Growers and spraying contractors need a crop-spraying octocopter for fields that are too steep, wet or small for a tractor. It is sold through farm-machinery dealers, who also repair it, so damaged parts must come off with hand tools. One pilot carries it in a pickup, opens it at the field edge without tools, and flies repeated loads, refilling and changing the battery between them.

It works in dust, drizzle and corrosive spray mist. It must hold its height over uneven crops and show the pilot the view ahead. Liquid must not drip once spraying stops. A lost rotor must not mean a lost aircraft.

The pilot's existing battery must fit: 195 x 151 x 70 mm, 4 kg, 44.4 V, 12 Ah. So must common flat-fan spray tips with a 15 mm flange and 8 mm across their flats.

The maker builds light farm and garden machinery. It has presses, machining, moulding, casting, tube work, welding, painting and electronics assembly, and buys composites, forgings, rubber parts, motors and instruments from regular suppliers.

| Need | Target or limit |
|---|---|
| Payload | 10 litres, 10 kg |
| Hover with full tank, to an empty battery | 0.14 h, at about 3.8 kW |
| Mass with battery, tank empty | 16 kg at most |
| Height, ready to fly | 650 mm at most |
| Folded, propellers on | 1,100 x 1,100 mm at most |
| Spray flow at 3 bar | 1.4 L/min or more |
| Landing with full tank | 3 g, landing level |
| One rotor lost, full tank | Controlled descent |
| Protection | IP43 |
| Volume | 10,000 a year |
| Factory cost without battery | US$1,800 at most |

The designer's answer:

**1. What the craft must lift and survive**

At the 16 kg limit plus 10 kg of liquid, the weight is 26 x 9.81 = 255 N, or 32 N per rotor. If one rotor stops, roll, pitch and yaw must still balance. Going round from it, the three pairs then carry about 45, 45 and 18 N a rotor, and the opposite one 38 N. I size each arm for 50 N. A 3 g landing puts 3 x 255 / 4 = 191 N on each leg.

**2. Four forks instead of eight long arms**

The rotors stand 750 mm from the centre, which leaves about 33 mm between the tips of 533 mm propellers on one fork. Eight arms hinged at the body, about 130 mm out, would each be 620 mm long when folded. I use four fixed root tubes on the diagonals, each ending in a fork with two branches. Only 410 mm then folds, along the craft's sides. The left branch of a fork turns 102 degrees and the right one 87, so where branches of neighbouring forks fold toward each other, one lies inside the other.

**3. A fold without play**

An over-centre latch is quicker, but leaves the pin's clearance in a joint that carries 50 x 0.41 = 20.5 N m. Instead, fork and hinge end lap on a slant and together form a cone of 4 degrees a side. A hand-turned M33 x 2 sleeve wedges them together. Backed off 15 mm, it stands 1 mm clear of the fork's tongue. A squeezed rubber washer at the pin keeps a folded branch in place.

**4. Direct-drive rotors**

- A belt or gear would need guarding from dust, so each propeller sits on its motor. Hover at 23.8 kg takes 86 x 44.4 / 8 = 477 W each. At an estimated 4,000 rpm and 80% efficiency that is 477 x 0.8 / 419 = 0.91 N m, and at 26 kg 0.91 x 26 / 23.8 = 0.99 N m. A 10 mm stator stack is rated for 0.9, which is 9% too little.
- With one rotor lost at 26 kg, 45 N takes about 477 x (45 / 29)^1.5 = 920 W and 0.91 x 45 / 29 = 1.41 N m. The 10 mm stack, with 770 W and a peak of 1.3 N m, could not be relied on even for a descent under control. I make the stack 13 mm long. Torque and power grow with its length, to 0.9 x 1.3 = 1.17 N m rated, 1.3 x 1.3 = 1.69 N m peak and 770 x 1.3 = 1,000 W.
- At 45 N the propeller turns at 4,000 x (45 / 29)^0.5 = 5,000 rpm. Wound for 150 rpm a volt, the motor needs 33 V for that, and a nearly empty battery gives 12 x 3.3 = 40 V. It then draws 920 / 40 = 23 A, so controller and fuse are specified for 30 A. The longer motor adds about 0.05 kg a rotor. A thrust stand must confirm the torque and the room left for control.
- Two 688 bearings carry the shaft. A wave washer loads the upper one; a shim and circlip take the thrust.
- Rotors cant 3 degrees, alternately. In hover the side force adds about 0.7 N m of yaw to the motor's own 0.9 N m.
- Blades swing on 5 mm shoulder screws, held in the hub below and a plate above.

**5. The load hangs on the legs**

A tank hung from the body would send its landing load through the centre plates. The full tank, battery and pumps make about 460 N at 3 g. I hang the tank from four clamps on the legs, so this load goes straight to the skids. The battery lies on the tank's roof and slides in from the front, with 4 mm between it and the belly.

Legs are 19.05 x 1 mm tube, splayed 14 degrees. At the socket's mouth the moment is 191 x 0.107 = 20.4 N m, and the stress 20,400 / 243 = 84 MPa. The tank's load passes close to this point and changes it little.

**6. Tubes chosen for the price**

Carbon tubes of the same sizes would save about 0.5 kg on arms and legs. On paper the 16 kg limit allows that mass and the price does not favour carbon, so I take drawn 7075-T6 stock. The root tube is 31.75 x 1.2 mm. Two rotors bend it at the saddle's edge with 100 x 0.57 = 57 N m, which gives 57,000 / 848 = 67 MPa.

**7. Two plates instead of a strong shell**

Two 1.9 mm aluminium plates, 35 mm apart, clamp the root tubes between die-cast saddles. Posts tie the plates together over each leg. The PC-ABS covers therefore carry no flight loads, and a cracked one is a cheap spare.

**8. Liquid from tank to crop**

The tank is blown HDPE, which resists spray chemicals; its floor falls to the outlet. Each tip passes 0.39 L/min at 3 bar, so four give 1.56 L/min and empty 10 litres in 6.4 minutes. Each pump gives 1 L/min and feeds two tips. One serves the front pair and one the rear, so a failed pump leaves left and right equal. Check valves in the strainers stop the drip: they open at 0.35 bar, and the liquid stands at most about 0.26 m above the tips, which makes 0.03 bar. Rubber boots let the drop rods yield to a knock.

**9. Cooling air in, spray out**

Fan vanes in the closed motor bells draw air through foam filters in the body's floor, over the boards, along the hollow arms and through the pods. Open pods would cool as well, but would let spray reach the controllers. Boards are varnished as a second barrier, with their sockets masked.

A barometer drifts and ultrasound suffers in rotor wash, so a 24 GHz radar on the right leg frame measures height. Flights over uneven crops must show how well the craft holds it. A camera looks ahead from the nose.

**10. Wires and hoses**

Each arm harness has two 14 AWG wires and a screened signal lead, run inside the tubes and gripped by a rubber bung. Each arm has a 30 A fuse. The nozzles' hoses, 8 x 5 mm, hang outside in clips, where a leak shows. Pumps and level sensor unplug, and the hoses pull out of their push-in tees, so the tank comes off.

**Making at 10,000 a year**

- Saddles, posts, leg sockets, hinge ends, bells, hubs and radar base: die-cast A380, machined only at fits, holes and threads.
- Forks: gravity-cast A356 round a sand core, because their bores meet inside and narrow behind the knuckles.
- Plates and brackets: stamped; bends on the brake.
- Tubes: sawn, and drilled in jigs where they take bolts, pips or rivets.
- Pods, blades, clamps, rods and nozzles: moulded PA6-GF30; caps and bleed knobs in PP.
- Bought: motor parts, bearings, pumps, radar electronics, radio, camera, satellite receiver, tips and fittings.

**Assembly and service**

1. Build the motors and fit them to the pods; bond and rivet hinge ends to branch tubes.
2. Bond and rivet forks to root tubes, pin the branches and thread the looms.
3. Mount boards on the lower plate, lay in the arms, plug in the looms and close with the upper plate.
4. Add lower cover, belly pan, leg frames and radar.
5. Slide in the tank with its pumps; fit hood, pod covers, rods, hoses and propellers.
6. Strap in the battery and close the top cover.

With the battery out, the belly pan comes off between the legs and bares the power board.

**Check against the brief**

| Target | Verdict |
|---|---|
| 10 litres, 10 kg | To be tested by filling |
| 0.14 h hover | Missed on the present mass estimate: 12 Ah / 86 A = 0.14 h at 13.8 kg empty, but about 0.125 h at 15.6 kg |
| 16 kg | Not certain yet: the sum of pieces, wires and hoses is about 15.6 kg, and glue, paint and the screw terminals must fit in the last 0.4 kg; to be weighed |
| 650 mm high | Met: about 593 mm at the blades |
| 1,100 mm folded | Met: about 840 mm over stowed blades |
| 1.4 L/min | To be measured: 1.56 L/min by ratings, but 1.47 after the check valves' 0.35 bar, before the strainers' loss and the tips' tolerance. If it falls short, the pumps must be set to hold 3 bar at the tips |
| 3 g landing | To be tested: the legs see 84 MPa, but clamps and tank are unproven |
| One rotor lost | Not shown with a full tank: about 920 W needed is only 8% under the motor's 1,000 W, on estimates, and 1.41 N m is under its 1.69 N m peak but over the rated 1.17. The thrust stand must show that the winding lasts the descent, or the stack must grow |
| Battery and tips | Met by size: the tray leaves the 151 mm pack 0.3 mm a side, and the caps take the 15 mm flange and hold the 8 mm flats in 8.2 mm. The buyer must say whether the battery's plug suits the craft's socket |
| IP43 | To be tested, as must anodising, paint and varnish in corrosive spray mist |
| 10,000 a year | Moulds, dies and stamping suit it, but the machine and bonding hours for 80,000 pods and 40,000 forks have to be worked out |
| US$1,800 | Not costed; stock tube, castings and mouldings serve it |

Aluminium instead of carbon costs hover time. Reaching 0.14 h means shedding 1.8 kg, of which carbon tubes give 0.5 kg; where the rest can come from has to be worked out. Or would 0.12 h at 16 kg do? The hover figure also leaves no battery reserve. The flight controller calls the pilot back while there is charge to return and, if the craft stays out, lands it before the battery is empty; flight tests must set both charges. Pulling the battery plug is the only hard stop. The pilot's remote therefore has a guarded stop for all rotors, and a landed craft that loses the remote's signal stops them itself, so that nobody reaches between turning blades. Blades must be stowed by hand before folding, and of two branches that fold toward each other, the one on its fork's left must go first. Bonded joints mean that a broken tube is changed together with its casting, and a branch's wires must first be unsoldered from their controller. So repair with hand tools alone is missed for the branches. Screw terminals must replace that solder; their place on the controller has to be worked out, and they must be tested for vibration.

The model that follows has neither the screw terminals nor the saving in mass yet. It should not be released until the terminals are in, the tests named above are passed, the cost and the machine and bonding hours are worked out, and the hover time and the battery's plug are settled with the buyer.

design.py (build123d, millimetres) builds the pieces and their assembly, and ends with product, the parts list, where each made piece names the folder of its shop programs. Its other words: bodies: what moves as one, the first standing still; joins: how the copies of a body hold; joints: a tree, each at 0 in the pose drawn; stops: copies that meet at the end of a range; order: each copy with the way it comes from, and how far; show: about six seconds of the product at work; carries: the load of its use; yearly: how many are made in a year; spec: the ratings, loads, sizes and flows of such a product; drives: what moves each axis; tools: tool points with their payload; balances: it walks, flies, swims or balances; harnesses: wires and cables with their ends, holds and runs, cut to length. Part 1 of 4:

FILE: design.py
"""Crop-spraying octocopter, 10 litres: eight folding arms on four forks, four nozzles, two pumps and a radar. The nose points to +x."""

import math
from functools import cache

from build123d import *


DRAFT = math.tan(math.radians(1))
CORE_DRAFT = math.tan(math.radians(0.6))
DIE_DRAFT = math.tan(math.radians(1.5))
PILOT = 2.4  # for 2.9 thread-forming screws
CLEAR_M3, CLEAR_M4 = 3.4, 4.5

ARM_Z = 503  # root tubes above the floor
DIAGONALS = (45, 135, 225, 315)
ARMS = {2 * k + 1 + (side > 0): (angle, side) for k, angle in enumerate(DIAGONALS) for side in (-1, 1)}  # side 1 turns anticlockwise
ROOT_D, ROOT_WALL, ROOT_START = 31.75, 1.2, 72
FORK_R = 354  # from the craft's centre
RISE, SPREAD, CANT = 2.5, 40, 3  # fork tilted up; each branch off the diagonal; pod turned about its branch
FORK_D, FORK_SOCKET_D, SPRUE_PAD = 33.5, 36, 19.5
FORK_MOUTH, FORK_SHOULDER = 59, 14  # the root tube's socket, behind the fork's centre
PIN_X, PIN_Y, PIN_D, PIN_GRIP = 34, 19.5, 5, 25  # fold pin, from the fork's centre and beside the branch; lengths along a branch count from this pin
TONGUE_END, SCARF_Y, SCARF_GAP = 33, (9, -4), 0.2  # fork and hinge end lap on a slant from the pin to here
TAPER_START, TAPER_END_D, TAPER = 16, 33.2, math.tan(math.radians(4))  # the cone that they make together
FOLD = {1: 102, -1: 87}  # by side: of two branches that fold toward each other, one lies inside the other
BRANCH = 410  # fold pin to rotor axis
TUBE_D, TUBE_WALL, TUBE_START = 25.4, 0.9, 37
ROOT_SEAT, TUBE_SEAT = 32, 25.6  # bored sockets with a glue gap
RIVET_D, RIVET_HOLE, FORK_RIVET, HINGE_RIVET = 3.2, 3.3, 48, 69.5  # blind rivets clock and back up the bonds
LOCK_D, LOCK_PITCH, LOCK_TURNS = 33, 2, 7.5  # M33 x 2, tapped in the sleeve after moulding
LOCK_START, LOCK_END, HINGE_END, HINGE_D = 36.5, 49.5, 76, 30
LUG_R, LUG_GAP, LUG_HEEL, LUG_PLAY, BRAKE = 6.5, 14, 12, 0.3, 1.55  # the rubber brake washer is squeezed to this
KNUCKLE_WALL = 3  # between the fork's bore and the room for the lugs
FOLD_BRAKE = (PIN_D, 12.5)
SLEEVE_D, SLEEVE_START, SLEEVE_LENGTH = 40, 19, 40
SLEEVE_THREAD = (17.5, 29)  # from the sleeve's inner end
BUNG, LOOM_D, LOOM_ASIDE = 8, 8.3, 8.5  # a rubber bung grips the wires in each root tube and lets the cooling air by
CLIP_X, CLIP_OUTER_X, CLIP_DROP = 91, 285, 20.5
HANGER_R, HANGER_DROP, ROOT_CLIP_R, ROOT_CLIP_DROP = 177, 46, 280, 25
HOSE_D, HOSE_EYE = 8, 8.2
AERIAL_X, AERIAL_SEAT, AERIAL_LENGTH, AERIAL_STEM = 12, -22, 108, (7, 6)

# Motor pods; heights count from the branch tube's axis
POD_D, POD_BOTTOM, POD_TOP, DECK = 73, -16, 22, 3
POD_SOCKET_D, POD_MOUTH, POD_SHOULDER = 31, 82, 38
POD_EARS, POD_EAR_Z, POD_EAR_SEAT, POD_KEY_X, POD_KEY_Z = (-75, -57), -17, 6.5, -72, 19
LENS_WIDTH, LENS_HEIGHT, LENS_Z = 48, 15, 3
COVER_Z = -18
ESC_D, ESC_Z, BOARD = 65, 14.5, 1.6  # the controller hangs parts down
ESC_SCREWS, COVER_POSTS, POST_D = [(14, 24), (-14, -24)], [(14, -24), (-14, 24)], 8.6
MOTOR_PCD, LEAD_Y, LEAD_PITCH, MOTOR_SOCKET_X = 32, 26, 3.5, 25.5
LIMITER_D, LIMITER_FLANGE = 4.5, 0.8  # steel sleeves take the motor screws' preload off the nylon deck
LOOM_X, LOOM_PADS, LOOM_HOLE, LEAD_HOLE = -16, (5.5, 0.5), 2.3, 1.8  # where the wires are soldered in
BEARING_BORE, BEARING_D, BEARING_WIDTH = 8, 16, 5  # 688
CARRIER_BOTTOM, CARRIER_FLANGE_TOP, CARRIER_TOP = 20, 27, 43
CARRIER_PILOT_D, CARRIER_FLANGE_D, CARRIER_WAIST = 20, 42, 14
STATOR_D, STATOR_BORE, STATOR_Z, STACK, SLOTS, POLES = 60, 24, 29.5, 13, 24, 28  # the stack is long enough for a descent with one rotor lost
CARRIER_JOURNAL, BEARING_SEAT = STATOR_BORE - 0.04, BEARING_D - 0.01
FLOATING_SEAT, BEARING_SPRING, SHIM = BEARING_D + 0.02, 0.9, 0.5  # the upper bearing slides on a wave washer
BELL_D, YOKE_BORE, YOKE_BOTTOM, YOKE_TOP, BELL_TOP = 68, 65, 25, 46, 51
BELL_SPIGOT_Z, BELL_NOSE_D = 43.5, 10.4
SHAFT_END, SHAFT_HEAD_D, SHAFT_HEAD, SHAFT_D, SHAFT_PRESS_D = 16.5, 10, 3, 7.98, 8.03
CIRCLIP_GROOVE, CIRCLIP_SLOT, CIRCLIP = 7.6, 0.9, 0.8  # DIN 471
CIRCLIP_Z = CARRIER_BOTTOM - SHIM - CIRCLIP
FAN_VANES, FAN_OUTLET, BELL_CEILING = 10, 9, BELL_TOP - 1.8

# Propellers
PROP_D, PROP_PITCH, PIVOT_X, PIVOT_D = 533, 178, 18, 5
HUB_HEIGHT, HUB_FOOT, HUB_SCREW_Y, HUB_PLATE = 9, 3, 11, 1.9
BLADE_EYE_D, BLADE_ROOT, BLADE_EDGE, WASHER = 22, 5, 0.8, 0.5
PIVOT_SHOULDER, BLADE_SPRING = 12, 0.7  # the shoulder seats in the hub, and a bowed spring washer at this height sets the blade's friction
PIVOT_SEAT = PIVOT_SHOULDER - BLADE_SPRING - HUB_PLATE - BLADE_ROOT - 2 * WASHER
BLADE_Z = BELL_TOP + HUB_HEIGHT + WASHER + BLADE_ROOT / 2
BLADE_FOLD = (-135, 138)  # backward and forward, until it meets the other blade
BLADE_STOWED, HUB_STOWED = 84, {1: 70, -1: 80}  # for folding; the hub's angle to its branch, by side
# From the pivot: span, leading edge, trailing edge, thickness, share of the full pitch
BLADE_ROWS = [(3, 8, -8, 4.2, 0), (14, 9, -9, 4.2, 0.05), (27, 13, -15, 4.2, 0.35), (42, 18, -26, 4.2, 0.66), (60, 19, -30, 4, 0.92), (85, 18, -27, 3.6, 1),
              (120, 16, -22, 3.1, 1), (160, 13, -18, 2.6, 1), (200, 10, -15, 2.1, 1), (230, 7, -12, 1.7, 1), (PROP_D / 2 - PIVOT_X, 2, -9, 1.3, 1)]
PROP_HEADINGS = (85, 9, 148, 102, 120, 136, 90, 28)

# Drop rods and nozzles, in the pod's heights
ROD_D, ROD_TOP, ROD_END, ROD_FLANGE, ROD_SCREW_Y = 21, -47, -210, 3, 17
BOOT_D, BOOT_GRIP, ROD_KEY = 26, 12, 2.4  # a rubber boot between foot and rod gives way to a knock; keys carry the nozzle's aim through it
FEED_D, FEED_WALL, FEED_TOP, FEED_END = 6.35, 0.5, -103, ROD_END - 12  # so narrow that the flow sweeps the air down to the bleed
ROD_INLET_Z, ROD_INLET, ELBOW_BEND, ELBOW_LEG = -98, 17, 9, 14  # the inlet's face, and the 45 degree union on it
PORT, PORT_BOSS_D, STUD, UNION = 6, 12, 8, 19  # M6 ports for the hose unions
VALVE_Z, VALVE_D, VALVE_SEAT, VALVE_FACE, KNOB_GRIP, KNOB_TOP = -24, 18, 9, 25, 29, 42  # from the rod's end
VALVE_THREAD, FINE_PITCH, VALVE_TAP = 12, 1.5, 11  # cut after moulding
NOSE_D, BAYONET_D, BAYONET_REACH, BAYONET_Z, TIP_FLATS = 17.6, 4, 11.2, 6.3, 8  # quarter-turn cap after ISO 10626; its lugs stand so far above the face
NOZZLE_FACE, NOZZLE_SKIRT, TIP_FLANGE, STRAINER_FLANGE = -54, 18, 2, 1.5
BLEED_X, BLEED_D = 12.5, 2  # the air's way out, past the opened disc
RUBBER, SEAL = 2, 1.7  # gaskets free and squeezed

# Body; heights count from the root tubes' axes
BODY_PLAN = [(140, 68, 16), (112, 77, 6), (77, 112, 6), (77, 135, 12), (-77, 135, 12), (-77, 112, 6), (-112, 77, 12)]  # left half: x, y, corner radius
BODY_WALL, BODY_TOP, BODY_FLOOR, BELLY_FLOOR, CROWN = 2.2, 26, -29, -63, 36
BELLY_X, BELLY_WIDTH, BELLY_LEAN = (-100, 134), 128, 3
BELLY_SCREWS = [(x, y) for x in (-60, 88) for y in (-69, 69)]
SEAL_R, SEAL_D, SEAL_CUFF = 132.2, 36, 34
PLATE, PLATE_GAP, WINDOW = 1.9, 35, 44
PLATE_TOP, PLATE_UNDER = -PLATE_GAP / 2, -PLATE_GAP / 2 - PLATE
SADDLES, SADDLE_BOLT_Y, SADDLE_WIDTH, PIP_D, CLINCH_HOLE = (80, 120), 20, 8, 4, 4.2  # the two cradles of a saddle
POSTS, POST = [(x, y) for x in (-28, 28) for y in (-122, 122)], 40
GROMMETS, GROMMET_HOLE = [(10, -120), (-10, -120)], 10
FILTER_Y, FILTER_SIZE = 92, (40, 36)
POWER_HOLES, POWER_DROP = [(-84, -10), (-12, -52), (-12, 52), (52, 0)], 20
POWER_Z = PLATE_UNDER - POWER_DROP - BOARD
INLET_X, INLET_Y, INLET_SIZE = -95, -32, (26, 12)  # the battery socket's mouth
FLIGHT_AT, FLIGHT_SIZE, DAMPER = (102, 0), (56, 56), 10
SPRAY_AT, SPRAY_SIZE, SPRAY_LIFT = (0, -90), (64, 46), 10
# Sockets on the boards
ARM_SOCKET_R, ARM_SOCKET_ASIDE, SIGNAL_SOCKET_R, SPRAY_FEED_AT = 33, 9.5, 47, (0, -39)
XT60_PITCH, XT60_HOLE, INLET_PINS, INLET_PIN_X, INLET_HOLE = 7.2, 4.5, (6.5, -6.5), 16, 6
FLIGHT_SOCKETS = {"power": (-22, 0, 90), "spray": (-10, -22, 0), "radio": (-10, 22, 180), "receiver": (8, 22, 180), "camera": (8, -22, 0)}
SPRAY_SOCKETS = {"feed": (-10, 18), "control": (10, 19), "pumps": (7.5, -16), "radar": (-16, -16)}
RADIO_TOP, RADIO_SOCKET_Y, RADIO_COAX_X, CAMERA_CABLE = 16, -12, 18, (110, -38)
RADIO_AT, RADIO_SCREW_X = (0, 90), 26
CAMERA_X, CAMERA_Z, CAMERA_SCREW_Y = 112, -42, 8
RECEIVER_X = 62

# Landing gear; lengths along a leg count from the skid's axis
LEG_D, RUNG_D, LEG_WALL = 19.05, 15.875, 1
LEG_X, SPLAY, SKID_Y, SKID_LENGTH = 53, 14, 232, 462
PAD_D, PAD_LENGTH, PAD_END = 30, 48, 6
LEG_TOP = (ARM_Z + PLATE_UNDER - PAD_D / 2) / math.cos(math.radians(SPLAY))  # where its axis meets the lower plate
LEG_START, LEG_END, FOOT_BOLT, HEAD_BOLT, BOLT_GRIP = 12, LEG_TOP - 12, 34, 27, 25
SOCKET_LENGTH, SOCKET_SCREWS = 40, [(0, -18), (0, 9)]  # bolts through both plates and a post, on either side of the leg
COLLAR_D, COLLAR_LENGTH, COLLAR_SLIT = 24.4, 24, 1.4
TANK_CLAMP, TOP_RUNG, RADAR_RUNG, LOW_RUNG = 316, 291, 213, 61
RUNG_SEAT, RUNG_EAR_X, RUNG_EAR = 12, -15.5, 7
CLAMP_EAR_X, CLAMP_EAR, CLAMP_REACH = 19, 7, 25
LEG_CLIP, LEG_CLIP_REACH = 432, 15.5

# Tank, in the craft's frame
TANK_TOP, TANK_FRONT, TANK_BACK, TANK_WALL, TANK_CORNER = 358, 134, -186, 2, 16
FILLER_X, FILLER_D, FILLER_SHOULDER, FILLER_TOP = -138, 80, 378, 402
OUTLET_Z, OUTLET_D, OUTLET_BORE, OUTLET_FACE = 174, 36, 28, 117
NECK_PITCH, NECK_TURNS, NECK_START, RIDGE, RIDGE_BASE, FLANK = 4, 2.25, -2.5, 1.7, 2.2, 20  # both necks' thread
THREAD_PLAY, THREAD_RELIEF = 0.3, (-3, 1)  # the caps' threads are cut after moulding
FILLER_WAIST, FILLER_LEDGE, FOAM, FOAM_SEAL = 3.5, -19, 3, 2  # the strainer hangs on a waist in the neck; the cap's foam free and squeezed
OUTLET_PORT_Y, OUTLET_PORT_TOP, CAP_WALL, THIMBLE_D, INSERT_PILOT_D, INSERT_TOP = 7.2, 10.5, 2.5, 21, 24, 4.7
SENSOR_X, SENSOR_DOWN, SENSOR_HOLE, SENSOR_HEAD = 55, 100, 16, 10  # on the right-hand slope of the hopper
NUT_HOLE, NUT_HEAD = 6, 2.5  # closed-end rivet nuts, all in the roof, over the liquid
RAIL_LENGTH, RAIL_DEPTH, RAIL_HEIGHT, RAIL_CORNER, RAIL_PROUD = 116, 12.7, 9.525, 2.5, 1.5  # the tank hangs on two rails that lie in pockets of its sides
NUT_Y = 92  # the battery's weight goes into the tank's stiff shoulders
TRAY_NUTS = [(x, y) for x in (-57, 77) for y in (-NUT_Y, NUT_Y)]
PUMP_NUTS = [*TRAY_NUTS[2:], (107, -NUT_Y), (107, NUT_Y)]
BATTERY_SIZE, BATTERY_X, BATTERY_Z = (195, 151, 70), 14, 366
STRAP_Y, STRAP_WIDTH, STRAP = 59, 20, 1.5
PUMP_X, PUMP_Y, PUMP_Z, PUMP_PLATE = 172, 40, 213, 3.04
PUMP_FEET = [(y, z) for y in (-26, 26) for z in (62, 92)]  # from the pump's bottom
PUMP_INLET_X, PUMP_PORT_Z, PUMP_POST_Z, PUMP_POST_X, TEE_X, TEE_RUN, TEE_LEAN = 11, 12, 62, 36, -36, 21, 20
PUMP_SOCKET, M8_SOCKET, PUMP_ARM = (28, -14, 66), 7, 14
HOOD_X, HOOD_WIDTH, HOOD_Z, HOOD_STEP = (140, 222), 194, (255, 350), 320

# Radar; lengths count outward from its bracket
RADAR_Z, RADAR_D, RADAR_SEAM, RADAR_LENGTH = 168, 109, 26, 156
RADAR_BRACKET, RUNG_SADDLE, RADAR_BOLT_X, RADAR_PCD, RADAR_FLOOR = 4.76, 1.5, 14, 28, 2.5
RADAR_SCREW_Z, RADAR_ROTOR_TOP, ANTENNA_SHEET = 31, 34, 1.52
ANTENNA_FOOT = [(-12, -8), (-12, 8)]
ANTENNA_SCREWS = [(y, z) for y in (-9, 9) for z in (30, 70)]
VENT_RING_D, VENT_D = 42, 24
VENT_THREAD, VENT_BOSS = 12, 10  # M12 x 1.5


# ---------------------------------------------------------------- features that many pieces share

def axis_plane(origin, way):
    """A plane whose z points along the given way."""
    way = Vector(way).normalized()
    return Plane(origin, x_dir=(1, 0, 0) if abs(way.X) < 1e-9 else Vector(0, 0, 1).cross(way), z_dir=way)


ALONG_X, BACK_X = axis_plane((0, 0, 0), (1, 0, 0)), axis_plane((0, 0, 0), (-1, 0, 0))


def upright(x, y, z=0):
    return Plane.XY.shift_origin((x, y, 0)).offset(z)


def across(x, z):
    return axis_plane((x, 0, z), (0, 1, 0))


def polar(radius, angle, aside=0):
    c, s = math.cos(math.radians(angle)), math.sin(math.radians(angle))
    return (radius * c - aside * s, radius * s + aside * c)


def both_sides(half):
    return [*half, *[(p[0], -p[1], *p[2:]) for p in reversed(half)]]


def corners(size, inset, at=(0, 0)):
    return [(at[0] + i * (size[0] / 2 - inset), at[1] + j * (size[1] / 2 - inset)) for i in (-1, 1) for j in (-1, 1)]


def oblong(x0, x1, y0, y1, radius=0):
    return [(x0, y0, radius), (x1, y0, radius), (x1, y1, radius), (x0, y1, radius)]


def outline(points, plane=Plane.XY, inset=0):
    """A sketch through points (u, v) or (u, v, corner radius)."""
    flat = [tuple(p[:2]) for p in points]
    anticlockwise = sum(a[0] * b[1] - a[1] * b[0] for a, b in zip(flat, flat[1:] + flat[:1])) > 0
    with BuildSketch() as sketch:
        Polygon(*(flat if anticlockwise else flat[::-1]), align=None)
        for u, v, radius in (p for p in points if len(p) > 2 and p[2]):
            fillet(sketch.vertices().sort_by_distance((u, v, 0))[0], radius)
        if inset:
            offset(amount=-inset, kind=Kind.INTERSECTION)
    return plane * sketch.sketch.face()


def prism(points, height, plane=Plane.XY, draft=0, inset=0, mode=Mode.ADD):
    return extrude(outline(points, plane, inset), abs(height), dir=plane.z_dir * math.copysign(1, height), mode=mode) if not draft else loft(
        [outline(points, plane, inset), outline(points, plane.offset(height), inset + abs(height) * math.tan(math.radians(draft)))], ruled=True, mode=mode)


def ring(profile, plane=Plane.XY, mode=Mode.ADD):
    """Revolves a closed profile of (radius, height) about the plane's z."""
    return revolve(outline(profile, Plane(plane.origin, plane.x_dir, -plane.y_dir)), Axis(plane.origin, plane.z_dir), mode=mode)


def boss(profile, plane=Plane.XY, mode=Mode.ADD):
    """Revolves a profile that is closed to the axis."""
    return ring([(0, profile[0][1]), *profile, (0, profile[-1][1])], plane, mode)


def bore(profile, plane=Plane.XY):
    return boss(profile, plane, Mode.SUBTRACT)


def straight(d, start, end):
    return [(d / 2, start), (d / 2, end)]


def flared(d, start, end, slope=CORE_DRAFT):
    """A profile that is d across at its start and widens toward its end."""
    return [(d / 2, start), (d / 2 + abs(end - start) * slope, end)]


def barrel(d, start, end):
    """A profile that is d across at the parting, 0, and narrows both ways."""
    return [(d / 2 - abs(start) * DRAFT, start), (d / 2, 0), (d / 2 - abs(end) * DRAFT, end)]


def washer(inner, outer, thickness):
    with BuildPart() as piece:
        ring(oblong(inner / 2, outer / 2, 0, thickness))
    return piece.part


# ---------------------------------------------------------------- arms

def make_root_tube():
    with BuildPart() as tube:
        ring(oblong(ROOT_D / 2 - ROOT_WALL, ROOT_D / 2, ROOT_START, FORK_R - FORK_SHOULDER), ALONG_X)
        bore(straight(PIP_D + 0.1, -ROOT_D, ROOT_D), upright(SADDLES[0], 0))  # for the saddles' pips, where the bending has died away
        bore(straight(RIVET_HOLE, -ROOT_D, ROOT_D), across(FORK_R - FORK_RIVET, 0))
    return tube.part


CANT_HOLES = [axis_plane((HINGE_RIVET, 0, 0), (0, *polar(1, 90 + side * (90 - CANT)))) for side in (-1, 1)]  # the rivet's hole for a right and for a left branch


def make_branch_tube():
    with BuildPart() as tube:
        ring(oblong(TUBE_D / 2 - TUBE_WALL, TUBE_D / 2, TUBE_START, BRANCH - POD_SHOULDER), ALONG_X)
        bore(straight(3, 0, TUBE_D), upright(BRANCH + POD_KEY_X, 0))  # for the pod's locating screw
        for plane in CANT_HOLES:
            bore(straight(RIVET_HOLE, 0, TUBE_D), plane)
    return tube.part


def taper_radius(x):
    return TAPER_END_D / 2 + (TONGUE_END - x) * TAPER


FORK_PLANE = Plane.XY.rotated((0, -RISE, 0))
FORK_BORE = [(14.5, -15.5, 14), (14.5, FORK_MOUTH)]
STUB_BORE = straight(27.5, -PIN_X, TONGUE_END)
SCARF_SKIN = [(FORK_D / 2, TAPER_START - 4), *[(taper_radius(x), x) for x in (TAPER_START, TONGUE_END)]]
FOLD_AXIS = upright(0, PIN_Y)


def stub_plane(side):
    """At a fold pin: x along the branch, y the way it folds."""
    way = FORK_PLANE.from_local_coords(polar(1, side * SPREAD))
    return Plane(way * PIN_X, x_dir=way, z_dir=FORK_PLANE.z_dir * side)


def stub_axis(side):
    stub = stub_plane(side)
    return Plane(stub.origin, x_dir=stub.y_dir, z_dir=stub.x_dir)


def scarf(stub=Plane.XY, gap=0, top=21, end=TONGUE_END + 1, mode=Mode.SUBTRACT):
    """The room beyond the fork's slanted face, which the hinge end fills."""
    high, low = SCARF_Y
    fall = gap * (low - high) / TONGUE_END
    return prism([(gap, top), (gap, high + fall), (TONGUE_END + gap, low + fall), (TONGUE_END + gap, -21), (end, -21), (end, top)], 42, stub.offset(-21), mode=mode)


def folded(side, x, y):
    """Where a point of the hinge end, given from the pin, lies when its branch is folded."""
    u, v = polar(x, FOLD[side], y)
    return (u, PIN_Y + v)


def stub_hollow(side):
    """A branch's bore. It is flat behind the knuckle, with a round lip for the wires to bend over"""
    flat = PIN_Y - LUG_R - LUG_PLAY - KNUCKLE_WALL
    with BuildPart() as hollow:
        boss(STUB_BORE, stub_axis(side))
        prism([(-20, FORK_D / 2), (-4, flat, 6), (0, flat, 1.5), (0, FORK_D / 2)], FORK_D, stub_plane(side).offset(-FORK_D / 2), mode=Mode.SUBTRACT)
    return hollow.part


def make_fork(drilled=True):
    with BuildPart() as fork:
        boss([(FORK_SOCKET_D / 2, -19, 17), (FORK_SOCKET_D / 2, FORK_MOUTH - 5), (FORK_SOCKET_D / 2 - 0.5, FORK_MOUTH)], BACK_X)
        for side in (-1, 1):
            stub = stub_plane(side)
            pin = Plane(stub.from_local_coords((0, PIN_Y)), x_dir=stub.x_dir, z_dir=FORK_PLANE.z_dir)
            boss([(FORK_D / 2, -PIN_X), *SCARF_SKIN], stub_axis(side))
            scarf(stub)
            for height in (LUG_GAP / 2, BRAKE - LUG_GAP / 2):
                prism([(-16, 11), (-5, PIN_Y + 3), (-0.5, PIN_Y + 3), (-0.5, 11)], side * height, stub, draft=2)  # the knuckle's web
                bore(flared(2 * (LUG_R + LUG_PLAY), height, math.copysign(20, height), 2 * DIE_DRAFT), pin)
            boss([(LUG_R - 0.2, BRAKE - LUG_GAP / 2), (LUG_R, 0), (LUG_R - 0.25, LUG_GAP / 2)], pin)
            stop = [folded(side, x, y) for x, y in ((0, LUG_R - 1), (LUG_R - 1, LUG_R - 1), (LUG_R, LUG_R), (LUG_HEEL - 2, LUG_R), (LUG_HEEL - 2, LUG_R + 3))]
            prism([*stop, (-26, 15), (-7, 15)], 3, stub.offset(-1.5))  # the folded hinge end's heel meets this rib
        prism([(24, 0), (40, -14), (40, 14)], 3, FORK_PLANE.offset(-1.5))  # web in the crotch
        boss(flared(12, AERIAL_SEAT, 0, DIE_DRAFT), upright(AERIAL_X, 0))
        boss(flared(14, SPRUE_PAD, 0, 3 * DIE_DRAFT))  # the sprue is cut off here
        bore(FORK_BORE, BACK_X)
        for side in (-1, 1):
            add(stub_hollow(side), mode=Mode.SUBTRACT)
        if drilled:
            bore([*straight(ROOT_SEAT, FORK_SHOULDER, FORK_MOUTH - 0.5), (ROOT_SEAT / 2 + 0.5, FORK_MOUTH)], BACK_X)
            bore(straight(RIVET_HOLE, -ROOT_D, ROOT_D), across(-FORK_RIVET, 0))
            bore(straight(AERIAL_STEM[0] + 0.1, AERIAL_SEAT, -5), upright(AERIAL_X, 0))  # takes an aerial, or a plug
            for side in (-1, 1):
                bore(straight(PIN_D, -LUG_GAP, LUG_GAP), Plane(Location(stub_plane(side)) * Location(FOLD_AXIS)))
    return fork.part


HINGE_DUCT = [*flared(22.8, TUBE_START - 1, TONGUE_END - 1, 3 * DIE_DRAFT), *flared(28.4, TONGUE_END - 5, -LUG_R, DIE_DRAFT)]
HINGE_BORE = flared(22.8, TUBE_START - 1, HINGE_END, DIE_DRAFT)
HINGE_RIVET_SEAT = axis_plane((HINGE_RIVET, -HINGE_D / 2, 0), (0, -1, 0))


def lug_gap(cast, start=-LUG_R - 1, mode=Mode.SUBTRACT):
    """As cast, it has draft and stock for the mill."""
    stock = 0.8 if cast else 0
    root, half = LUG_R + LUG_PLAY - stock / 2, LUG_GAP / 2 - stock
    return prism(both_sides([(root, half), (start, half + (root - start) * stock / 16)]), -2 * LUG_R - 6, Plane.XZ.offset(LUG_R + 3 - PIN_Y), mode=mode)


def make_hinge_end(cast=False):
    with BuildPart() as end:
        boss([(FORK_D / 2, 0), *SCARF_SKIN, *straight(HINGE_D, TONGUE_END, LOCK_START - 0.5), *straight(LOCK_D, LOCK_START, LOCK_END - 1.5), *straight(HINGE_D, LOCK_END, HINGE_END)], ALONG_X)
        scarf(gap=SCARF_GAP, end=HINGE_END, mode=Mode.INTERSECT)
        for side in (-1, 1):
            prism([(-LUG_R, PIN_Y - LUG_R, LUG_R - 0.1), (-LUG_R, PIN_Y + LUG_R, LUG_R - 0.1), (LUG_HEEL, PIN_Y + LUG_R, 2), (LUG_HEEL + 2, 10), (1, 10), (1, PIN_Y - LUG_R)],
                  side * PIN_GRIP / 2, draft=1.5)
        bore(HINGE_DUCT, ALONG_X)
        bore(HINGE_BORE, ALONG_X)
        lug_gap(cast)
        if not cast:
            bore([*straight(TUBE_SEAT, TUBE_START, HINGE_END - 0.5), (TUBE_SEAT / 2 + 0.5, HINGE_END)], ALONG_X)
            bore(straight(PIN_D, -PIN_GRIP, PIN_GRIP), FOLD_AXIS)
            bore(straight(RIVET_HOLE, -5, 0), HINGE_RIVET_SEAT)
    return end.part


def make_fold_brake():
    """Its friction, 1.3 N m, keeps a folded branch where it is put"""
    return washer(*FOLD_BRAKE, RUBBER)


def make_lock_sleeve(tapped=True):
    """Its long taper wedges the fork's tongue and the hinge end together, which takes the play out of the hinge."""
    start, end = SLEEVE_THREAD
    thread = straight(LOCK_D, start, end) if tapped else flared(LOCK_D - LOCK_PITCH - 0.3, end, start)[::-1]
    with BuildPart() as sleeve:
        boss([(SLEEVE_D / 2, 0), (SLEEVE_D / 2 - 1.2, SLEEVE_LENGTH - 2), (SLEEVE_D / 2 - 1.8, SLEEVE_LENGTH)])
        for angle in range(15, 360, 30):
            boss([(2, 0), (1.2, SLEEVE_LENGTH - 12), (0.3, SLEEVE_LENGTH - 10)], upright(*polar(SLEEVE_D / 2 - 1.5, angle)))  # grip ribs
        bore([*[(taper_radius(x), x - SLEEVE_START) for x in (SLEEVE_START, TONGUE_END)], (LOCK_D / 2 + 0.05, start), *thread, *flared(LOCK_D + 0.4, end, SLEEVE_LENGTH)])
    return sleeve.part


def make_root_bung():
    """The looms are threaded through its window, then pressed aside into their eyes."""
    seat = ROOT_D / 2 - ROOT_WALL
    with BuildPart() as bung:
        boss([(seat + 0.3, 0), (seat + 0.2, BUNG - 1), (seat - 0.5, BUNG)])
        with BuildSketch():
            Circle(seat - 2.2)
            with Locations((-LOOM_ASIDE, 0), (LOOM_ASIDE, 0)):
                Circle(LOOM_D / 2 + 2, mode=Mode.SUBTRACT)
                Circle(LOOM_D / 2)
            Rectangle(2 * LOOM_ASIDE, 4)
        extrude(amount=BUNG, mode=Mode.SUBTRACT)
    return bung.part


def hose_clip(tube_d, drop):
    """A ring round an arm tube, with an eye for the hose under it."""
    with BuildPart() as clip:
        with BuildSketch():
            Circle(tube_d / 2 + 1.8)
            Rectangle(3, drop, align=(Align.CENTER, Align.MAX))
            with Locations((0, -drop)):
                Circle(HOSE_EYE / 2 + 1.6)
                Circle(HOSE_EYE / 2, mode=Mode.SUBTRACT)
            Circle(tube_d / 2 + 0.05, mode=Mode.SUBTRACT)
        extrude(amount=3, both=True)
    return clip.part


def make_hose_clip():
    return hose_clip(TUBE_D, CLIP_DROP)


def make_root_clip():
    return hose_clip(ROOT_D, ROOT_CLIP_DROP)


def make_hose_hanger():
    return hose_clip(ROOT_D, HANGER_DROP)


# ---------------------------------------------------------------- motor pods

POD_BORE = [*flared(21, 28, POD_SHOULDER - 1.45), *straight(TUBE_D, POD_SHOULDER, POD_MOUTH - 0.6), (TUBE_D / 2 + 0.6, POD_MOUTH)]
EAR_BORE = [*straight(PILOT, -8, 0), *straight(3.1, 0, POD_EAR_SEAT), *straight(6, POD_EAR_SEAT, 9)]
MOTOR_SCREWS = [polar(MOTOR_PCD / 2, angle) for angle in DIAGONALS]


def lens_window(play=0, reach=20, mode=Mode.SUBTRACT):
    return prism(oblong(-LENS_WIDTH / 2, LENS_WIDTH / 2, LENS_Z - LENS_HEIGHT / 2, LENS_Z + LENS_HEIGHT / 2, 4), reach, Plane.YZ.offset(22), draft=-2, inset=play, mode=mode)


def make_motor_base(socket=POD_BORE):
    with BuildPart() as base:
        boss([(POD_D / 2 - 0.3, POD_BOTTOM), (POD_D / 2, 0), (POD_D / 2 - 1.2, POD_TOP, 2)])
        boss([*straight(POD_SOCKET_D, 25, POD_MOUTH - 1), (POD_SOCKET_D / 2 - 0.6, POD_MOUTH)], BACK_X)
        for x in POD_EARS:
            prism(oblong(x - 4.5, x + 4.5, -7, 7, 1), -11.5, Plane.XY.offset(-10), draft=1)
        boss(flared(7, POD_KEY_Z, 10, DRAFT), upright(POD_KEY_X, 0))
        bore([(POD_D / 2 - 2.1, POD_BOTTOM), (POD_D / 2 - 3, POD_TOP - DECK, 1)])
        bore(socket, BACK_X)
        prism([(-0.6, -11), (0.6, -11), (0.9, -23), (-0.9, -23)], 36, Plane.YZ.offset(-POD_MOUTH - 1), mode=Mode.SUBTRACT)  # the clamp's slit
        for x in POD_EARS:
            bore(EAR_BORE, across(x, POD_EAR_Z))
        bore(straight(PILOT, 10, POD_KEY_Z), upright(POD_KEY_X, 0))
        lens_window()
        ring([(29.5, POD_TOP), (29.7, YOKE_BOTTOM + 2), (YOKE_BORE / 2 - 0.9, YOKE_BOTTOM + 1), (YOKE_BORE / 2 - 0.8, POD_TOP)])  # a lip inside the yoke sheds water outward
        for x, y in ESC_SCREWS + COVER_POSTS:
            boss(flared(6, ESC_Z, POD_TOP - 1, DRAFT), upright(x, y))
            bore(straight(PILOT, ESC_Z, POD_TOP), upright(x, y))
        with BuildSketch(Plane.XY.offset(POD_TOP)):
            Circle(CARRIER_PILOT_D / 2 + 0.1)
            with Locations(*MOTOR_SCREWS):
                Circle(LIMITER_D / 2)
            with PolarLocations(LEAD_Y - 1, 4):
                SlotOverall(18, 7, rotation=90)  # for the motor's plug and the air from the arm
        extrude(amount=-DECK, mode=Mode.SUBTRACT)
    return base.part


def make_pod_cover():
    with BuildPart() as cover:
        boss([(POD_D / 2 - 0.1, COVER_Z, 1.5), (POD_D / 2, POD_BOTTOM)])
        ring(oblong(POD_D / 2 - 3.7, POD_D / 2 - 2.3, POD_BOTTOM, POD_BOTTOM + 2))  # spigot
        for x, y in COVER_POSTS:  # ribs lead a knock on the drop rod into the posts
            start = Vector(0, math.copysign(ROD_SCREW_Y, y), POD_BOTTOM)
            span = Vector(x, y, POD_BOTTOM) - start
            prism(oblong(0, span.length, -0.75, 0.75), 6.5, Plane(start, x_dir=span), draft=1)
        prism(oblong(-0.75, 0.75, -ROD_SCREW_Y, ROD_SCREW_Y), 6.5, Plane.XY.offset(POD_BOTTOM), draft=1)
        for x, y in COVER_POSTS:  # hollow posts pass the controller and land on the base
            boss(flared(POST_D, ESC_Z, POD_BOTTOM), upright(x, y))
            bore([*straight(3.1, ESC_Z, ESC_Z - 2), *flared(6, ESC_Z - 2, COVER_Z)], upright(x, y))
        for y in (-ROD_SCREW_Y, ROD_SCREW_Y):
            boss(flared(6, COVER_Z + 9, POD_BOTTOM, DRAFT), upright(0, y))
            bore(straight(PILOT, COVER_Z, COVER_Z + 7.5), upright(0, y))
        bore(straight(0.9, COVER_Z, POD_BOTTOM), upright(-31, 0))  # drain
    return cover.part


LENS_R = (POD_D / 2 - 1.8, POD_D / 2 + 0.3)


def make_lamp_lens():
    with BuildPart() as lens:
        ring(oblong(*LENS_R, POD_BOTTOM, POD_TOP), Plane.XY.rotated((0, 0, 180)))
        lens_window(0.05, mode=Mode.INTERSECT)
    return lens.part


def make_stator_carrier():
    lower, upper = CARRIER_BOTTOM + BEARING_WIDTH, CARRIER_TOP - BEARING_WIDTH - BEARING_SPRING
    with BuildPart() as carrier:
        boss([*straight(CARRIER_PILOT_D, CARRIER_BOTTOM, POD_TOP), *straight(CARRIER_FLANGE_D, POD_TOP, CARRIER_FLANGE_TOP),
              *straight(STATOR_BORE + 2, CARRIER_FLANGE_TOP, STATOR_Z), *straight(CARRIER_JOURNAL, STATOR_Z, CARRIER_TOP - 0.5), (CARRIER_JOURNAL / 2 - 0.5, CARRIER_TOP)])
        bore([(BEARING_D / 2 + 0.3, CARRIER_BOTTOM), *straight(BEARING_SEAT, CARRIER_BOTTOM + 0.3, lower), *straight(CARRIER_WAIST, lower, upper),
              *straight(FLOATING_SEAT, upper, CARRIER_TOP - 0.3), (BEARING_D / 2 + 0.3, CARRIER_TOP)])
        for x, y in MOTOR_SCREWS:
            bore(straight(3, POD_TOP, CARRIER_FLANGE_TOP), upright(x, y))
    return carrier.part


def fan_outlets(mode=Mode.SUBTRACT):
    """Windows in the bell's rim, under its closed top."""
    window = oblong(YOKE_BORE / 2 - 4, BELL_D / 2 + 1, -FAN_OUTLET / 2, FAN_OUTLET / 2)
    return [prism(window, -8, Plane.XY.rotated((0, 0, (k + 0.5) * 360 / FAN_VANES)).offset(BELL_CEILING - 0.4), draft=-4, mode=mode) for k in range(FAN_VANES)]


def make_motor_bell(stock=0):
    """Its vanes draw air from the body's filters along the arm and through the pod. With stock: as cast, before its spigot, nose and holes are machined."""
    with BuildPart() as bell:
        boss([*straight(YOKE_BORE - 0.04 + 2 * stock, BELL_SPIGOT_Z, YOKE_TOP - stock), (BELL_D / 2, YOKE_TOP - stock), (BELL_D / 2, YOKE_TOP + 1), (BELL_D / 2 - 0.2, BELL_TOP, 2)])
        bore([(YOKE_BORE / 2 - 1.8, BELL_SPIGOT_Z), (YOKE_BORE / 2 - 2.2, BELL_CEILING, 1)])
        boss([*straight(BELL_NOSE_D, CARRIER_TOP - stock, CARRIER_TOP + 1), *flared(14, CARRIER_TOP + 1, BELL_CEILING, 3 * DRAFT)])
        for y in (-HUB_SCREW_Y, HUB_SCREW_Y):
            boss(flared(9, BELL_TOP - 6, BELL_CEILING, 3 * DRAFT), upright(0, y))
        with BuildSketch(Plane.XY.offset(BELL_CEILING)):
            with PolarLocations(24, FAN_VANES):
                Rectangle(14, 1.5)  # vanes
        extrude(amount=-2.8, taper=3)
        fan_outlets()
        if not stock:
            bore(straight(BEARING_BORE, CARRIER_TOP, BELL_TOP))
            for y in (-HUB_SCREW_Y, HUB_SCREW_Y):
                bore(straight(3, BELL_TOP - 6, BELL_TOP), upright(0, y))
    return bell.part


SHAFT_PROFILE = [(BEARING_BORE / 2 - 0.5, SHAFT_END), *straight(SHAFT_D, SHAFT_END + 0.5, CIRCLIP_Z), *straight(CIRCLIP_GROOVE, CIRCLIP_Z, CIRCLIP_Z + CIRCLIP_SLOT),
                 *straight(SHAFT_D, CIRCLIP_Z + CIRCLIP_SLOT, CARRIER_TOP), *straight(SHAFT_PRESS_D, CARRIER_TOP + 0.5, BELL_TOP)]


def make_motor_shaft():
    with BuildPart() as shaft:
        boss([*SHAFT_PROFILE, *straight(SHAFT_HEAD_D, BELL_TOP, BELL_TOP + SHAFT_HEAD)])
    return shaft.part


def make_speed_controller():
    """It hangs upside down, so its y runs against the pod's."""
    with BuildPart() as board:
        with BuildSketch():
            Circle(ESC_D / 2)
            for x, y in COVER_POSTS:
                with Locations((1.2 * x, -1.2 * y)):
                    SlotCenterToCenter(0.4 * math.hypot(x, y), POST_D + 1, rotation=math.degrees(math.atan2(-y, x)), mode=Mode.SUBTRACT)
            with Locations((0, -LEAD_Y - 4)):
                RectangleRounded(12, 12, 2, mode=Mode.SUBTRACT)  # the motor's leads pass here
            with Locations(*[(x, -y) for x, y in ESC_SCREWS]):
                Circle(1.6, mode=Mode.SUBTRACT)
            with Locations(*[(LOOM_X, y) for y in LOOM_PADS]):
                Circle(LOOM_HOLE / 2, mode=Mode.SUBTRACT)
            with Locations((MOTOR_SOCKET_X, 0)), GridLocations(0, LEAD_PITCH, 1, 3):
                Circle(LEAD_HOLE / 2, mode=Mode.SUBTRACT)
        extrude(amount=BOARD)
    return board.part


# ---------------------------------------------------------------- propellers

def make_propeller_hub(cast=False):
    """Each blade pulls 860 N at 5,000 rpm; its screw's shoulder bears in this hub and in the plate above."""
    with BuildPart() as hub:
        prism(oblong(-PIVOT_X - 8, PIVOT_X + 8, -8, 8, 6), HUB_HEIGHT, draft=2)
        with BuildSketch():
            SlotCenterToCenter(2 * HUB_SCREW_Y, 9, rotation=90)
        extrude(amount=HUB_FOOT)
        bore(flared(SHAFT_HEAD_D + 0.1, 0, HUB_HEIGHT, 3 * DRAFT))
        for side in (-1, 1):
            bore(flared(CLEAR_M3, 0, HUB_FOOT, 3 * DRAFT), upright(0, side * HUB_SCREW_Y))
            if not cast:
                bore([*straight(4, 0, HUB_HEIGHT - PIVOT_SEAT), *straight(PIVOT_D, HUB_HEIGHT - PIVOT_SEAT, HUB_HEIGHT)], upright(side * PIVOT_X, 0))
    return hub.part


HUB_PLATE_OUTLINE = oblong(-PIVOT_X - 8, PIVOT_X + 8, -8, 8, 7)
HUB_PLATE_HOLES = [(-PIVOT_X, 0, PIVOT_D + 0.05), (0, 0, 8), (PIVOT_X, 0, PIVOT_D + 0.05)]


def flat_piece(points, holes, thickness, windows=()):
    with BuildPart() as piece:
        prism(points, thickness)
        for window in windows:
            prism(window, thickness, mode=Mode.SUBTRACT)
        if holes:
            with BuildSketch():
                for x, y, d in holes:
                    with Locations((x, y)):
                        Circle(d / 2)
            extrude(amount=thickness, mode=Mode.SUBTRACT)
    return piece.part


def make_hub_plate():
    return flat_piece(HUB_PLATE_OUTLINE, HUB_PLATE_HOLES, HUB_PLATE)


def blade_line(row, side):
    """Points of one section from leading to trailing edge: its back (side 1), mean line (0) or face (-1)."""
    x, lead, trail, thickness, share = row
    slope = share * PROP_PITCH / (2 * math.pi * (x + PIVOT_X))
    points = []
    for along, full in ((0, 0), (0.1, 0.68), (0.3, 1), (0.55, 0.85), (0.8, 0.45), (1, 0)):
        y = lead + (trail - lead) * along
        camber = 0.16 * share * (lead - trail) * along * (1 - along)
        points.append((x, y, y * slope + camber + side * (BLADE_EDGE + (thickness - BLADE_EDGE) * full) / 2))
    return points


def blade_section(row):
    back, face = blade_line(row, 1), blade_line(row, -1)
    with BuildLine() as section:
        Spline(*back)
        Line(back[-1], face[-1])
        Spline(*face[::-1])
        Line(face[0], back[0])
    return Face(section.wire())


@cache
def make_blade_ccw():
    with BuildPart() as blade:
        loft([blade_section(row) for row in BLADE_ROWS])
        Cylinder(BLADE_EYE_D / 2, BLADE_ROOT, rotation=(0, 0, 120))
        Hole(PIVOT_D / 2 + 0.1)
    return blade.part


def make_blade_cw():
    with BuildPart() as blade:
        add(make_blade_ccw())
        mirror(about=Plane.XZ, mode=Mode.REPLACE)
    return blade.part


# ---------------------------------------------------------------- drop rods and nozzles

ROD_INLET_PLANE = axis_plane((0, 0, ROD_INLET_Z), (-1, 0, 0))
ROD_UPPER_BORE, ROD_LOWER_BORE = flared(15.4, ROD_INLET_Z + 1.2, ROD_TOP), flared(14.8, ROD_INLET_Z - 1.2, ROD_END)
BOOT_TOP, BOOT_END = COVER_Z - ROD_FLANGE, ROD_TOP - BOOT_GRIP
ROD_INLET_CORE, ROD_INLET_TAP = flared(PORT - 1.5, 3.6, ROD_INLET), STUD + 2.5


def rod_key(start, end, height=1, play=0, mode=Mode.ADD):
    """A key, or with play its groove, on the rod's left side."""
    return prism(oblong(-ROD_KEY / 2 - play, ROD_KEY / 2 + play, ROD_D / 2 - 2.1, ROD_D / 2 + height + play), end - start, Plane.XY.offset(start), mode=mode)


def make_rod_foot():
    with BuildPart() as foot:
        with BuildSketch(Plane.XY.offset(COVER_Z)):
            Ellipse(BOOT_D / 2 + 2, ROD_SCREW_Y + 5)
        extrude(amount=-ROD_FLANGE)
        boss([(ROD_D / 2, BOOT_TOP), (ROD_D / 2 - 0.12, BOOT_TOP - BOOT_GRIP, 0.6)])
        prism(oblong(-ROD_KEY / 2, ROD_KEY / 2, ROD_D / 2 - 1, ROD_D / 2 + 1), -BOOT_GRIP, Plane.XY.offset(BOOT_TOP), draft=0.6)
        bore(flared(16, BOOT_TOP - BOOT_GRIP, COVER_Z, DRAFT))
        for y in (-ROD_SCREW_Y, ROD_SCREW_Y):
            bore(straight(3.1, BOOT_TOP, COVER_Z), upright(0, y))
    return foot.part


def make_rod_boot():
    seats = ((BOOT_TOP - BOOT_GRIP, BOOT_TOP), (ROD_TOP, BOOT_END))
    with BuildPart() as boot:
        boss([(BOOT_D / 2, BOOT_TOP), (BOOT_D / 2 - 0.4, BOOT_END, 0.8)])
        bore(flared(ROD_D - 2, ROD_TOP, BOOT_TOP))
        for bottom, mouth in seats:
            bore(flared(ROD_D + 0.04, bottom, mouth))
            rod_key(bottom, mouth, play=0.05, mode=Mode.SUBTRACT)
    return boot.part


def make_drop_rod(drilled=True):
    with BuildPart() as rod:
        boss(straight(ROD_D, ROD_END, ROD_TOP))
        rod_key(ROD_TOP, BOOT_END)
        bore(ROD_UPPER_BORE)
        bore(ROD_LOWER_BORE)
        rod_key(ROD_END, ROD_END + 4, play=0.05, mode=Mode.SUBTRACT)
        boss([*straight(9, 0, 7), *straight(PORT_BOSS_D, 9, ROD_INLET)], ROD_INLET_PLANE)
        boss([(4.7, FEED_TOP - 8), (5, ROD_INLET_Z), (4.8, ROD_INLET_Z + 5)])
        bore([(2.6, ROD_INLET_Z + 2.8), (2.7, FEED_TOP), *flared(FEED_D + 0.05, FEED_TOP, FEED_TOP - 7), (4, FEED_TOP - 8)])  # the feed tube's socket
        tapped = ROD_INLET - ROD_INLET_TAP
        bore([*straight(PORT - 1, 0, tapped), *straight(PORT, tapped, ROD_INLET)] if drilled else ROD_INLET_CORE, ROD_INLET_PLANE)
    return rod.part


def make_feed_tube():
    with BuildPart() as tube:
        ring(oblong(FEED_D / 2 - FEED_WALL, FEED_D / 2, FEED_END, FEED_TOP))
    return tube.part


VALVE_PLANE = axis_plane((0, 0, VALVE_Z), (1, 0, 0))
NOZZLE_BORE = flared(11.6, VALVE_Z + 5, NOZZLE_FACE)  # the bleed opens at the top of this chamber
NOZZLE_INLET = [*flared(5.3, VALVE_Z + 5, FEED_END - ROD_END), *flared(FEED_D + 0.05, FEED_END - ROD_END, -4), *flared(12.6, 3, 16)]
VALVE_BORE = [*straight(3, 4, VALVE_SEAT), *flared(10.2, VALVE_SEAT, VALVE_FACE)]
BLEED_PLANE = axis_plane((BLEED_X, 0, VALVE_Z), (0, 1, -1))


def make_nozzle_body(tapped=True):
    seat = ROD_LOWER_BORE[-1][0] - 0.05
    with BuildPart() as body:
        boss([(NOSE_D / 2 - 0.5, NOZZLE_FACE), *straight(NOSE_D, NOZZLE_FACE + 0.5, NOZZLE_FACE + 14), *straight(ROD_D - 1, NOZZLE_FACE + 15, VALVE_Z + 6), *straight(14, -14.5, -5),
              *straight(ROD_D, -2, 0), (seat, 0), (seat - 16 * CORE_DRAFT, 16)])
        rod_key(0, 3.5, -0.1)
        boss(straight(BAYONET_D, -BAYONET_REACH, BAYONET_REACH), axis_plane((0, 0, NOZZLE_FACE + BAYONET_Z), (1, 0, 0)))
        boss(straight(VALVE_D, 0, VALVE_FACE), VALVE_PLANE)
        bore(NOZZLE_BORE)
        bore(NOZZLE_INLET)
        bore(VALVE_BORE, VALVE_PLANE)
        if tapped:
            bore(straight(VALVE_THREAD, VALVE_FACE - VALVE_TAP, VALVE_FACE), VALVE_PLANE)
            bore(straight(BLEED_D, 0, VALVE_D / 2), BLEED_PLANE)
    return body.part


def ribbed_grip(d, bottom, top, ribs, rib_r):
    boss([(d / 2, bottom), (d / 2 - (top - bottom) * DRAFT, top, 1.5)])
    for k in range(ribs):
        boss([(rib_r, bottom), (rib_r - (top - bottom) * DRAFT, top - 2)], Plane((*polar(d / 2 - 0.5, (k + 0.5) * 360 / ribs), 0), x_dir=(*polar(-1, (k + 0.5) * 360 / ribs), 0)))


TIP_SEAT = SEAL + STRAINER_FLANGE + TIP_FLANGE
BAYONET_TURN, BAYONET_DETENT = 90, 0.3

def bayonet_window(way, reach=16):
    """A lug rides up its ramp and over a crest, and comes to rest against its end."""
    plane, slack = Plane.XY.rotated((0, 0, 90 - 90 * way)), (BAYONET_D / 2 + 0.05) * math.sqrt(2)
    seat = -TIP_SEAT - BAYONET_Z - BAYONET_D / 2
    with BuildPart() as window:
        prism(both_sides([(3, 3 + slack), (15 - slack, 15), (reach, 15)]), -NOZZLE_SKIRT, plane)
        prism([(-16, seat + BAYONET_D + 0.6), (16, seat + BAYONET_D + 0.6), (16, seat), (6.1, seat), (5.4, seat + BAYONET_DETENT), (-5, seat - 0.7), (-16, seat - 0.7)],
              reach, axis_plane((0, 0, 0), (way, 0, 0)), mode=Mode.INTERSECT)
    return window.part


def make_nozzle_cap():
    entry, home = (Plane.XY.rotated((0, 0, side * BAYONET_TURN / 2)) for side in (-1, 1))
    with BuildPart() as cap:
        ribbed_grip(25, -NOZZLE_SKIRT, CAP_WALL, 6, 1.4)
        boss([(14.2, -NOZZLE_SKIRT), (14.1, 3.4 - NOZZLE_SKIRT, 1)])  # a hoop bridges the lugs' way in
        prism(oblong(-1.5, 1.5, -17, 17, 0.8), NOZZLE_SKIRT, Plane.XY.offset(-NOZZLE_SKIRT), draft=1)  # wings
        boss([(10.5, CAP_WALL), (10, 9, 1)])  # guard round the tip
        bore(flared(NOSE_D + 0.3, 0, -NOZZLE_SKIRT))
        bore(flared(16, CAP_WALL, 9, DRAFT))
        with BuildSketch(home):
            Circle(6.2)
            Rectangle(13, TIP_FLATS + 0.2, mode=Mode.INTERSECT)  # takes the tip by its flats, and so aims the fan along the arm
        extrude(amount=CAP_WALL, mode=Mode.SUBTRACT)
        prism(centred((2 * BAYONET_REACH + 0.8, BAYONET_D + 0.8), (0, 0), 0), 5, entry.offset(-NOZZLE_SKIRT), draft=1, mode=Mode.SUBTRACT)
        add([bayonet_window(way) for way in (-1, 1)], mode=Mode.SUBTRACT)
    return cap.part


def make_bleed_knob():
    """A hollow plug that presses a rubber disc on the air bleed; z counts from the nozzle's axis."""
    tip, neck = VALVE_SEAT + SEAL, VALVE_THREAD - 2.4
    with BuildPart() as knob:
        ribbed_grip(24, KNOB_GRIP, KNOB_TOP, 8, 1.3)
        boss([(1.4, tip), *straight(neck, tip + 0.1, tip + 4), *straight(VALVE_THREAD, tip + 5, KNOB_GRIP - 0.3), (11.9, KNOB_GRIP)])
        bore([*flared(5.4, tip + 2.5, KNOB_GRIP + 2.5, DRAFT), *flared(19, KNOB_GRIP + 2.5, KNOB_TOP, DRAFT)])
    return knob.part


# ---------------------------------------------------------------- body

SADDLE_HOLES = [(x, side * SADDLE_BOLT_Y) for x in SADDLES for side in (-1, 1)]


def make_arm_saddle():
    """Half of a split clamp; the halves stay 1 apart, so that the bolts squeeze the tube. Its webs lead the arm's moment into the plates"""
    floor, height = Plane.XY.offset(PLATE_TOP), PLATE_GAP / 2 - 0.5
    with BuildPart() as saddle:
        for x in SADDLES:
            prism(centred((SADDLE_WIDTH, 2 * SADDLE_BOLT_Y + SADDLE_WIDTH), (x, 0)), height, floor, draft=2.4)
        for side in (-1, 1):
            prism(oblong(SADDLES[0] + 2, SADDLES[1] - 2, side * 16.2, side * 19.2), height, floor, draft=2.4)
        bore(straight(ROOT_D, ROOT_START, SEAL_R), ALONG_X)
        boss(flared(PIP_D - 0.2, 1.5 - ROOT_D / 2, -ROOT_D / 2 - 0.4, 3 * DRAFT), upright(SADDLES[0], 0))
        for x, y in SADDLE_HOLES:
            bore(flared(CLEAR_M3, 0, PLATE_TOP, 1.6 * DRAFT), upright(x, y))
    return saddle.part


def make_leg_post():
    """Stands between the plates over a leg, so that both take its moment"""
    (_, inner), (_, outer) = SOCKET_SCREWS
    with BuildPart() as post:
        for height in (-PLATE_GAP / 2, PLATE_GAP / 2):
            prism(oblong(-1.6, 1.6, inner, outer), height, draft=1.5)
            for x, y in SOCKET_SCREWS:
                boss(flared(9, height, 0, DIE_DRAFT), upright(x, y))
                bore(flared(CLEAR_M4, 0, height, 1.6 * DRAFT), upright(x, y))
    return post.part


def leg_place(x, side, length=0):
    """On a leg's axis: z up the leg, y outward."""
    return Pos(x, side * SKID_Y, PAD_D / 2) * Rot(0, 0, 90 - 90 * side) * Rot(SPLAY, 0, 0) * Pos(0, 0, length)


LEG_TOP_Y = leg_place(0, 1, LEG_TOP).position.Y
LEG_SCREWS = [(i * LEG_X + x, j * (LEG_TOP_Y + y)) for j in (-1, 1) for i in (-1, 1) for x, y in SOCKET_SCREWS]
SADDLE_BOLTS = [polar(x, angle, y) for angle in DIAGONALS for x, y in SADDLE_HOLES]
FLIGHT_HOLES, SPRAY_HOLES = corners(FLIGHT_SIZE, 4, FLIGHT_AT), corners(SPRAY_SIZE, 4, SPRAY_AT)
CAMERA_SCREWS = [(CAMERA_X, side * CAMERA_SCREW_Y) for side in (-1, 1)]
RADIO_SCREWS = [(side * RADIO_SCREW_X, RADIO_AT[1]) for side in (-1, 1)]
CENTRE_WINDOW = oblong(-WINDOW, WINDOW, -WINDOW, WINDOW, 12)
LOWER_PLATE = both_sides([(133, 63, 10), (108, 71, 6), (70, 109, 6), (70, 130, 6), (-70, 130, 6), (-70, 109, 6), (-105, 74, 6)])
LOWER_PLATE_WINDOWS = [CENTRE_WINDOW, oblong(-94, -58, 0, 28, 6), *[oblong(-15, 15, side * FILTER_Y - 13, side * FILTER_Y + 13, 4) for side in (-1, 1)]]
LOWER_PLATE_HOLES = [*[(x, y, CLEAR_M3) for x, y in POSTS + POWER_HOLES + FLIGHT_HOLES + SPRAY_HOLES + CAMERA_SCREWS + RADIO_SCREWS],
                     *[(x, y, CLINCH_HOLE) for x, y in SADDLE_BOLTS], *[(x, y, CLEAR_M4) for x, y in LEG_SCREWS], *[(x, y, GROMMET_HOLE) for x, y in GROMMETS + [CAMERA_CABLE]]]
UPPER_PLATE_CORNER = [(82, 46, 6), (107, 71, 4), (62, 116, 6), (62, 130, 6), (44, 130, 6), (44, 79, 6), (31, 66, 6)]  # over a saddle and a leg post
UPPER_PLATE = both_sides([*UPPER_PLATE_CORNER, *[(-x, y, radius) for x, y, radius in reversed(UPPER_PLATE_CORNER)]])
UPPER_PLATE_HOLES = [*[(x, y, CLEAR_M3) for x, y in SADDLE_BOLTS], *[(x, y, CLEAR_M4) for x, y in LEG_SCREWS]]


def make_lower_plate():
    return flat_piece(LOWER_PLATE, LOWER_PLATE_HOLES, PLATE, LOWER_PLATE_WINDOWS)


def make_upper_plate():
    return flat_piece(UPPER_PLATE, UPPER_PLATE_HOLES, PLATE, [CENTRE_WINDOW])


def pan(points, start, end, draft, radius, inset):
    """A drafted block with a rounded rim at its far end, inset from the skin."""
    way = math.copysign(1, end - start)
    with BuildPart() as block:
        prism(points, end - start - way * inset, Plane.XY.offset(start), draft, inset / math.cos(math.radians(draft)))
        fillet(block.faces().sort_by(Axis.Z)[-1 if way > 0 else 0].edges(), radius - inset)
    return block.part


def top_skin(inset=0):
    return [pan(both_sides(BODY_PLAN), 0, BODY_TOP, 2, 7, inset), pan(oblong(-92, 122, -68, 68, 46), BODY_TOP - 5, CROWN, 55, 16, inset)]


BELLY_PLAN = oblong(*BELLY_X, -BELLY_WIDTH / 2, BELLY_WIDTH / 2, 16)


def lower_skin(inset=0):
    return pan(both_sides(BODY_PLAN), 0, BODY_FLOOR, 2, 4, inset)


def belly_skin(inset=0):
    return pan(BELLY_PLAN, BODY_FLOOR, BELLY_FLOOR, BELLY_LEAN, 7, inset)


def arm_notches(mode=Mode.SUBTRACT):
    return [boss(straight(SEAL_D, SEAL_R - 6, SEAL_R + 6), axis_plane((0, 0, 0), (*polar(1, angle), 0)), mode) for angle in DIAGONALS]


def make_top_cover():
    with BuildPart() as cover:
        add(top_skin())
        add(top_skin(BODY_WALL), mode=Mode.SUBTRACT)
        prism(both_sides(BODY_PLAN), 2.8, inset=1.05, mode=Mode.SUBTRACT)  # laps over the lower cover's lip
        arm_notches()
        for x, y in POSTS:
            boss(straight(9, PLATE_TOP + POST, BODY_TOP - 1.5), upright(x, y))
            bore([*straight(CLEAR_M3, PLATE_TOP + POST, PLATE_TOP + POST + 2), *straight(6.6, PLATE_TOP + POST + 2, BODY_TOP)], upright(x, y))
    return cover.part


CAMERA_PLANE = axis_plane((BELLY_X[1], 0, CAMERA_Z), (1, 0, 0))
CAMERA_BORE = [*straight(17, -5, -2), *straight(21, -2, 2)]
INLET_Z = POWER_Z - INLET_SIZE[1] / 2


def inlet_window(reach=8, mode=Mode.SUBTRACT):
    half, high = INLET_SIZE[0] / 2 + 0.7, INLET_SIZE[1] / 2 + 0.7
    return prism(oblong(INLET_Y - half, INLET_Y + half, INLET_Z - high, INLET_Z + high, 3), -reach, Plane.YZ.offset(INLET_X), draft=-1, mode=mode)
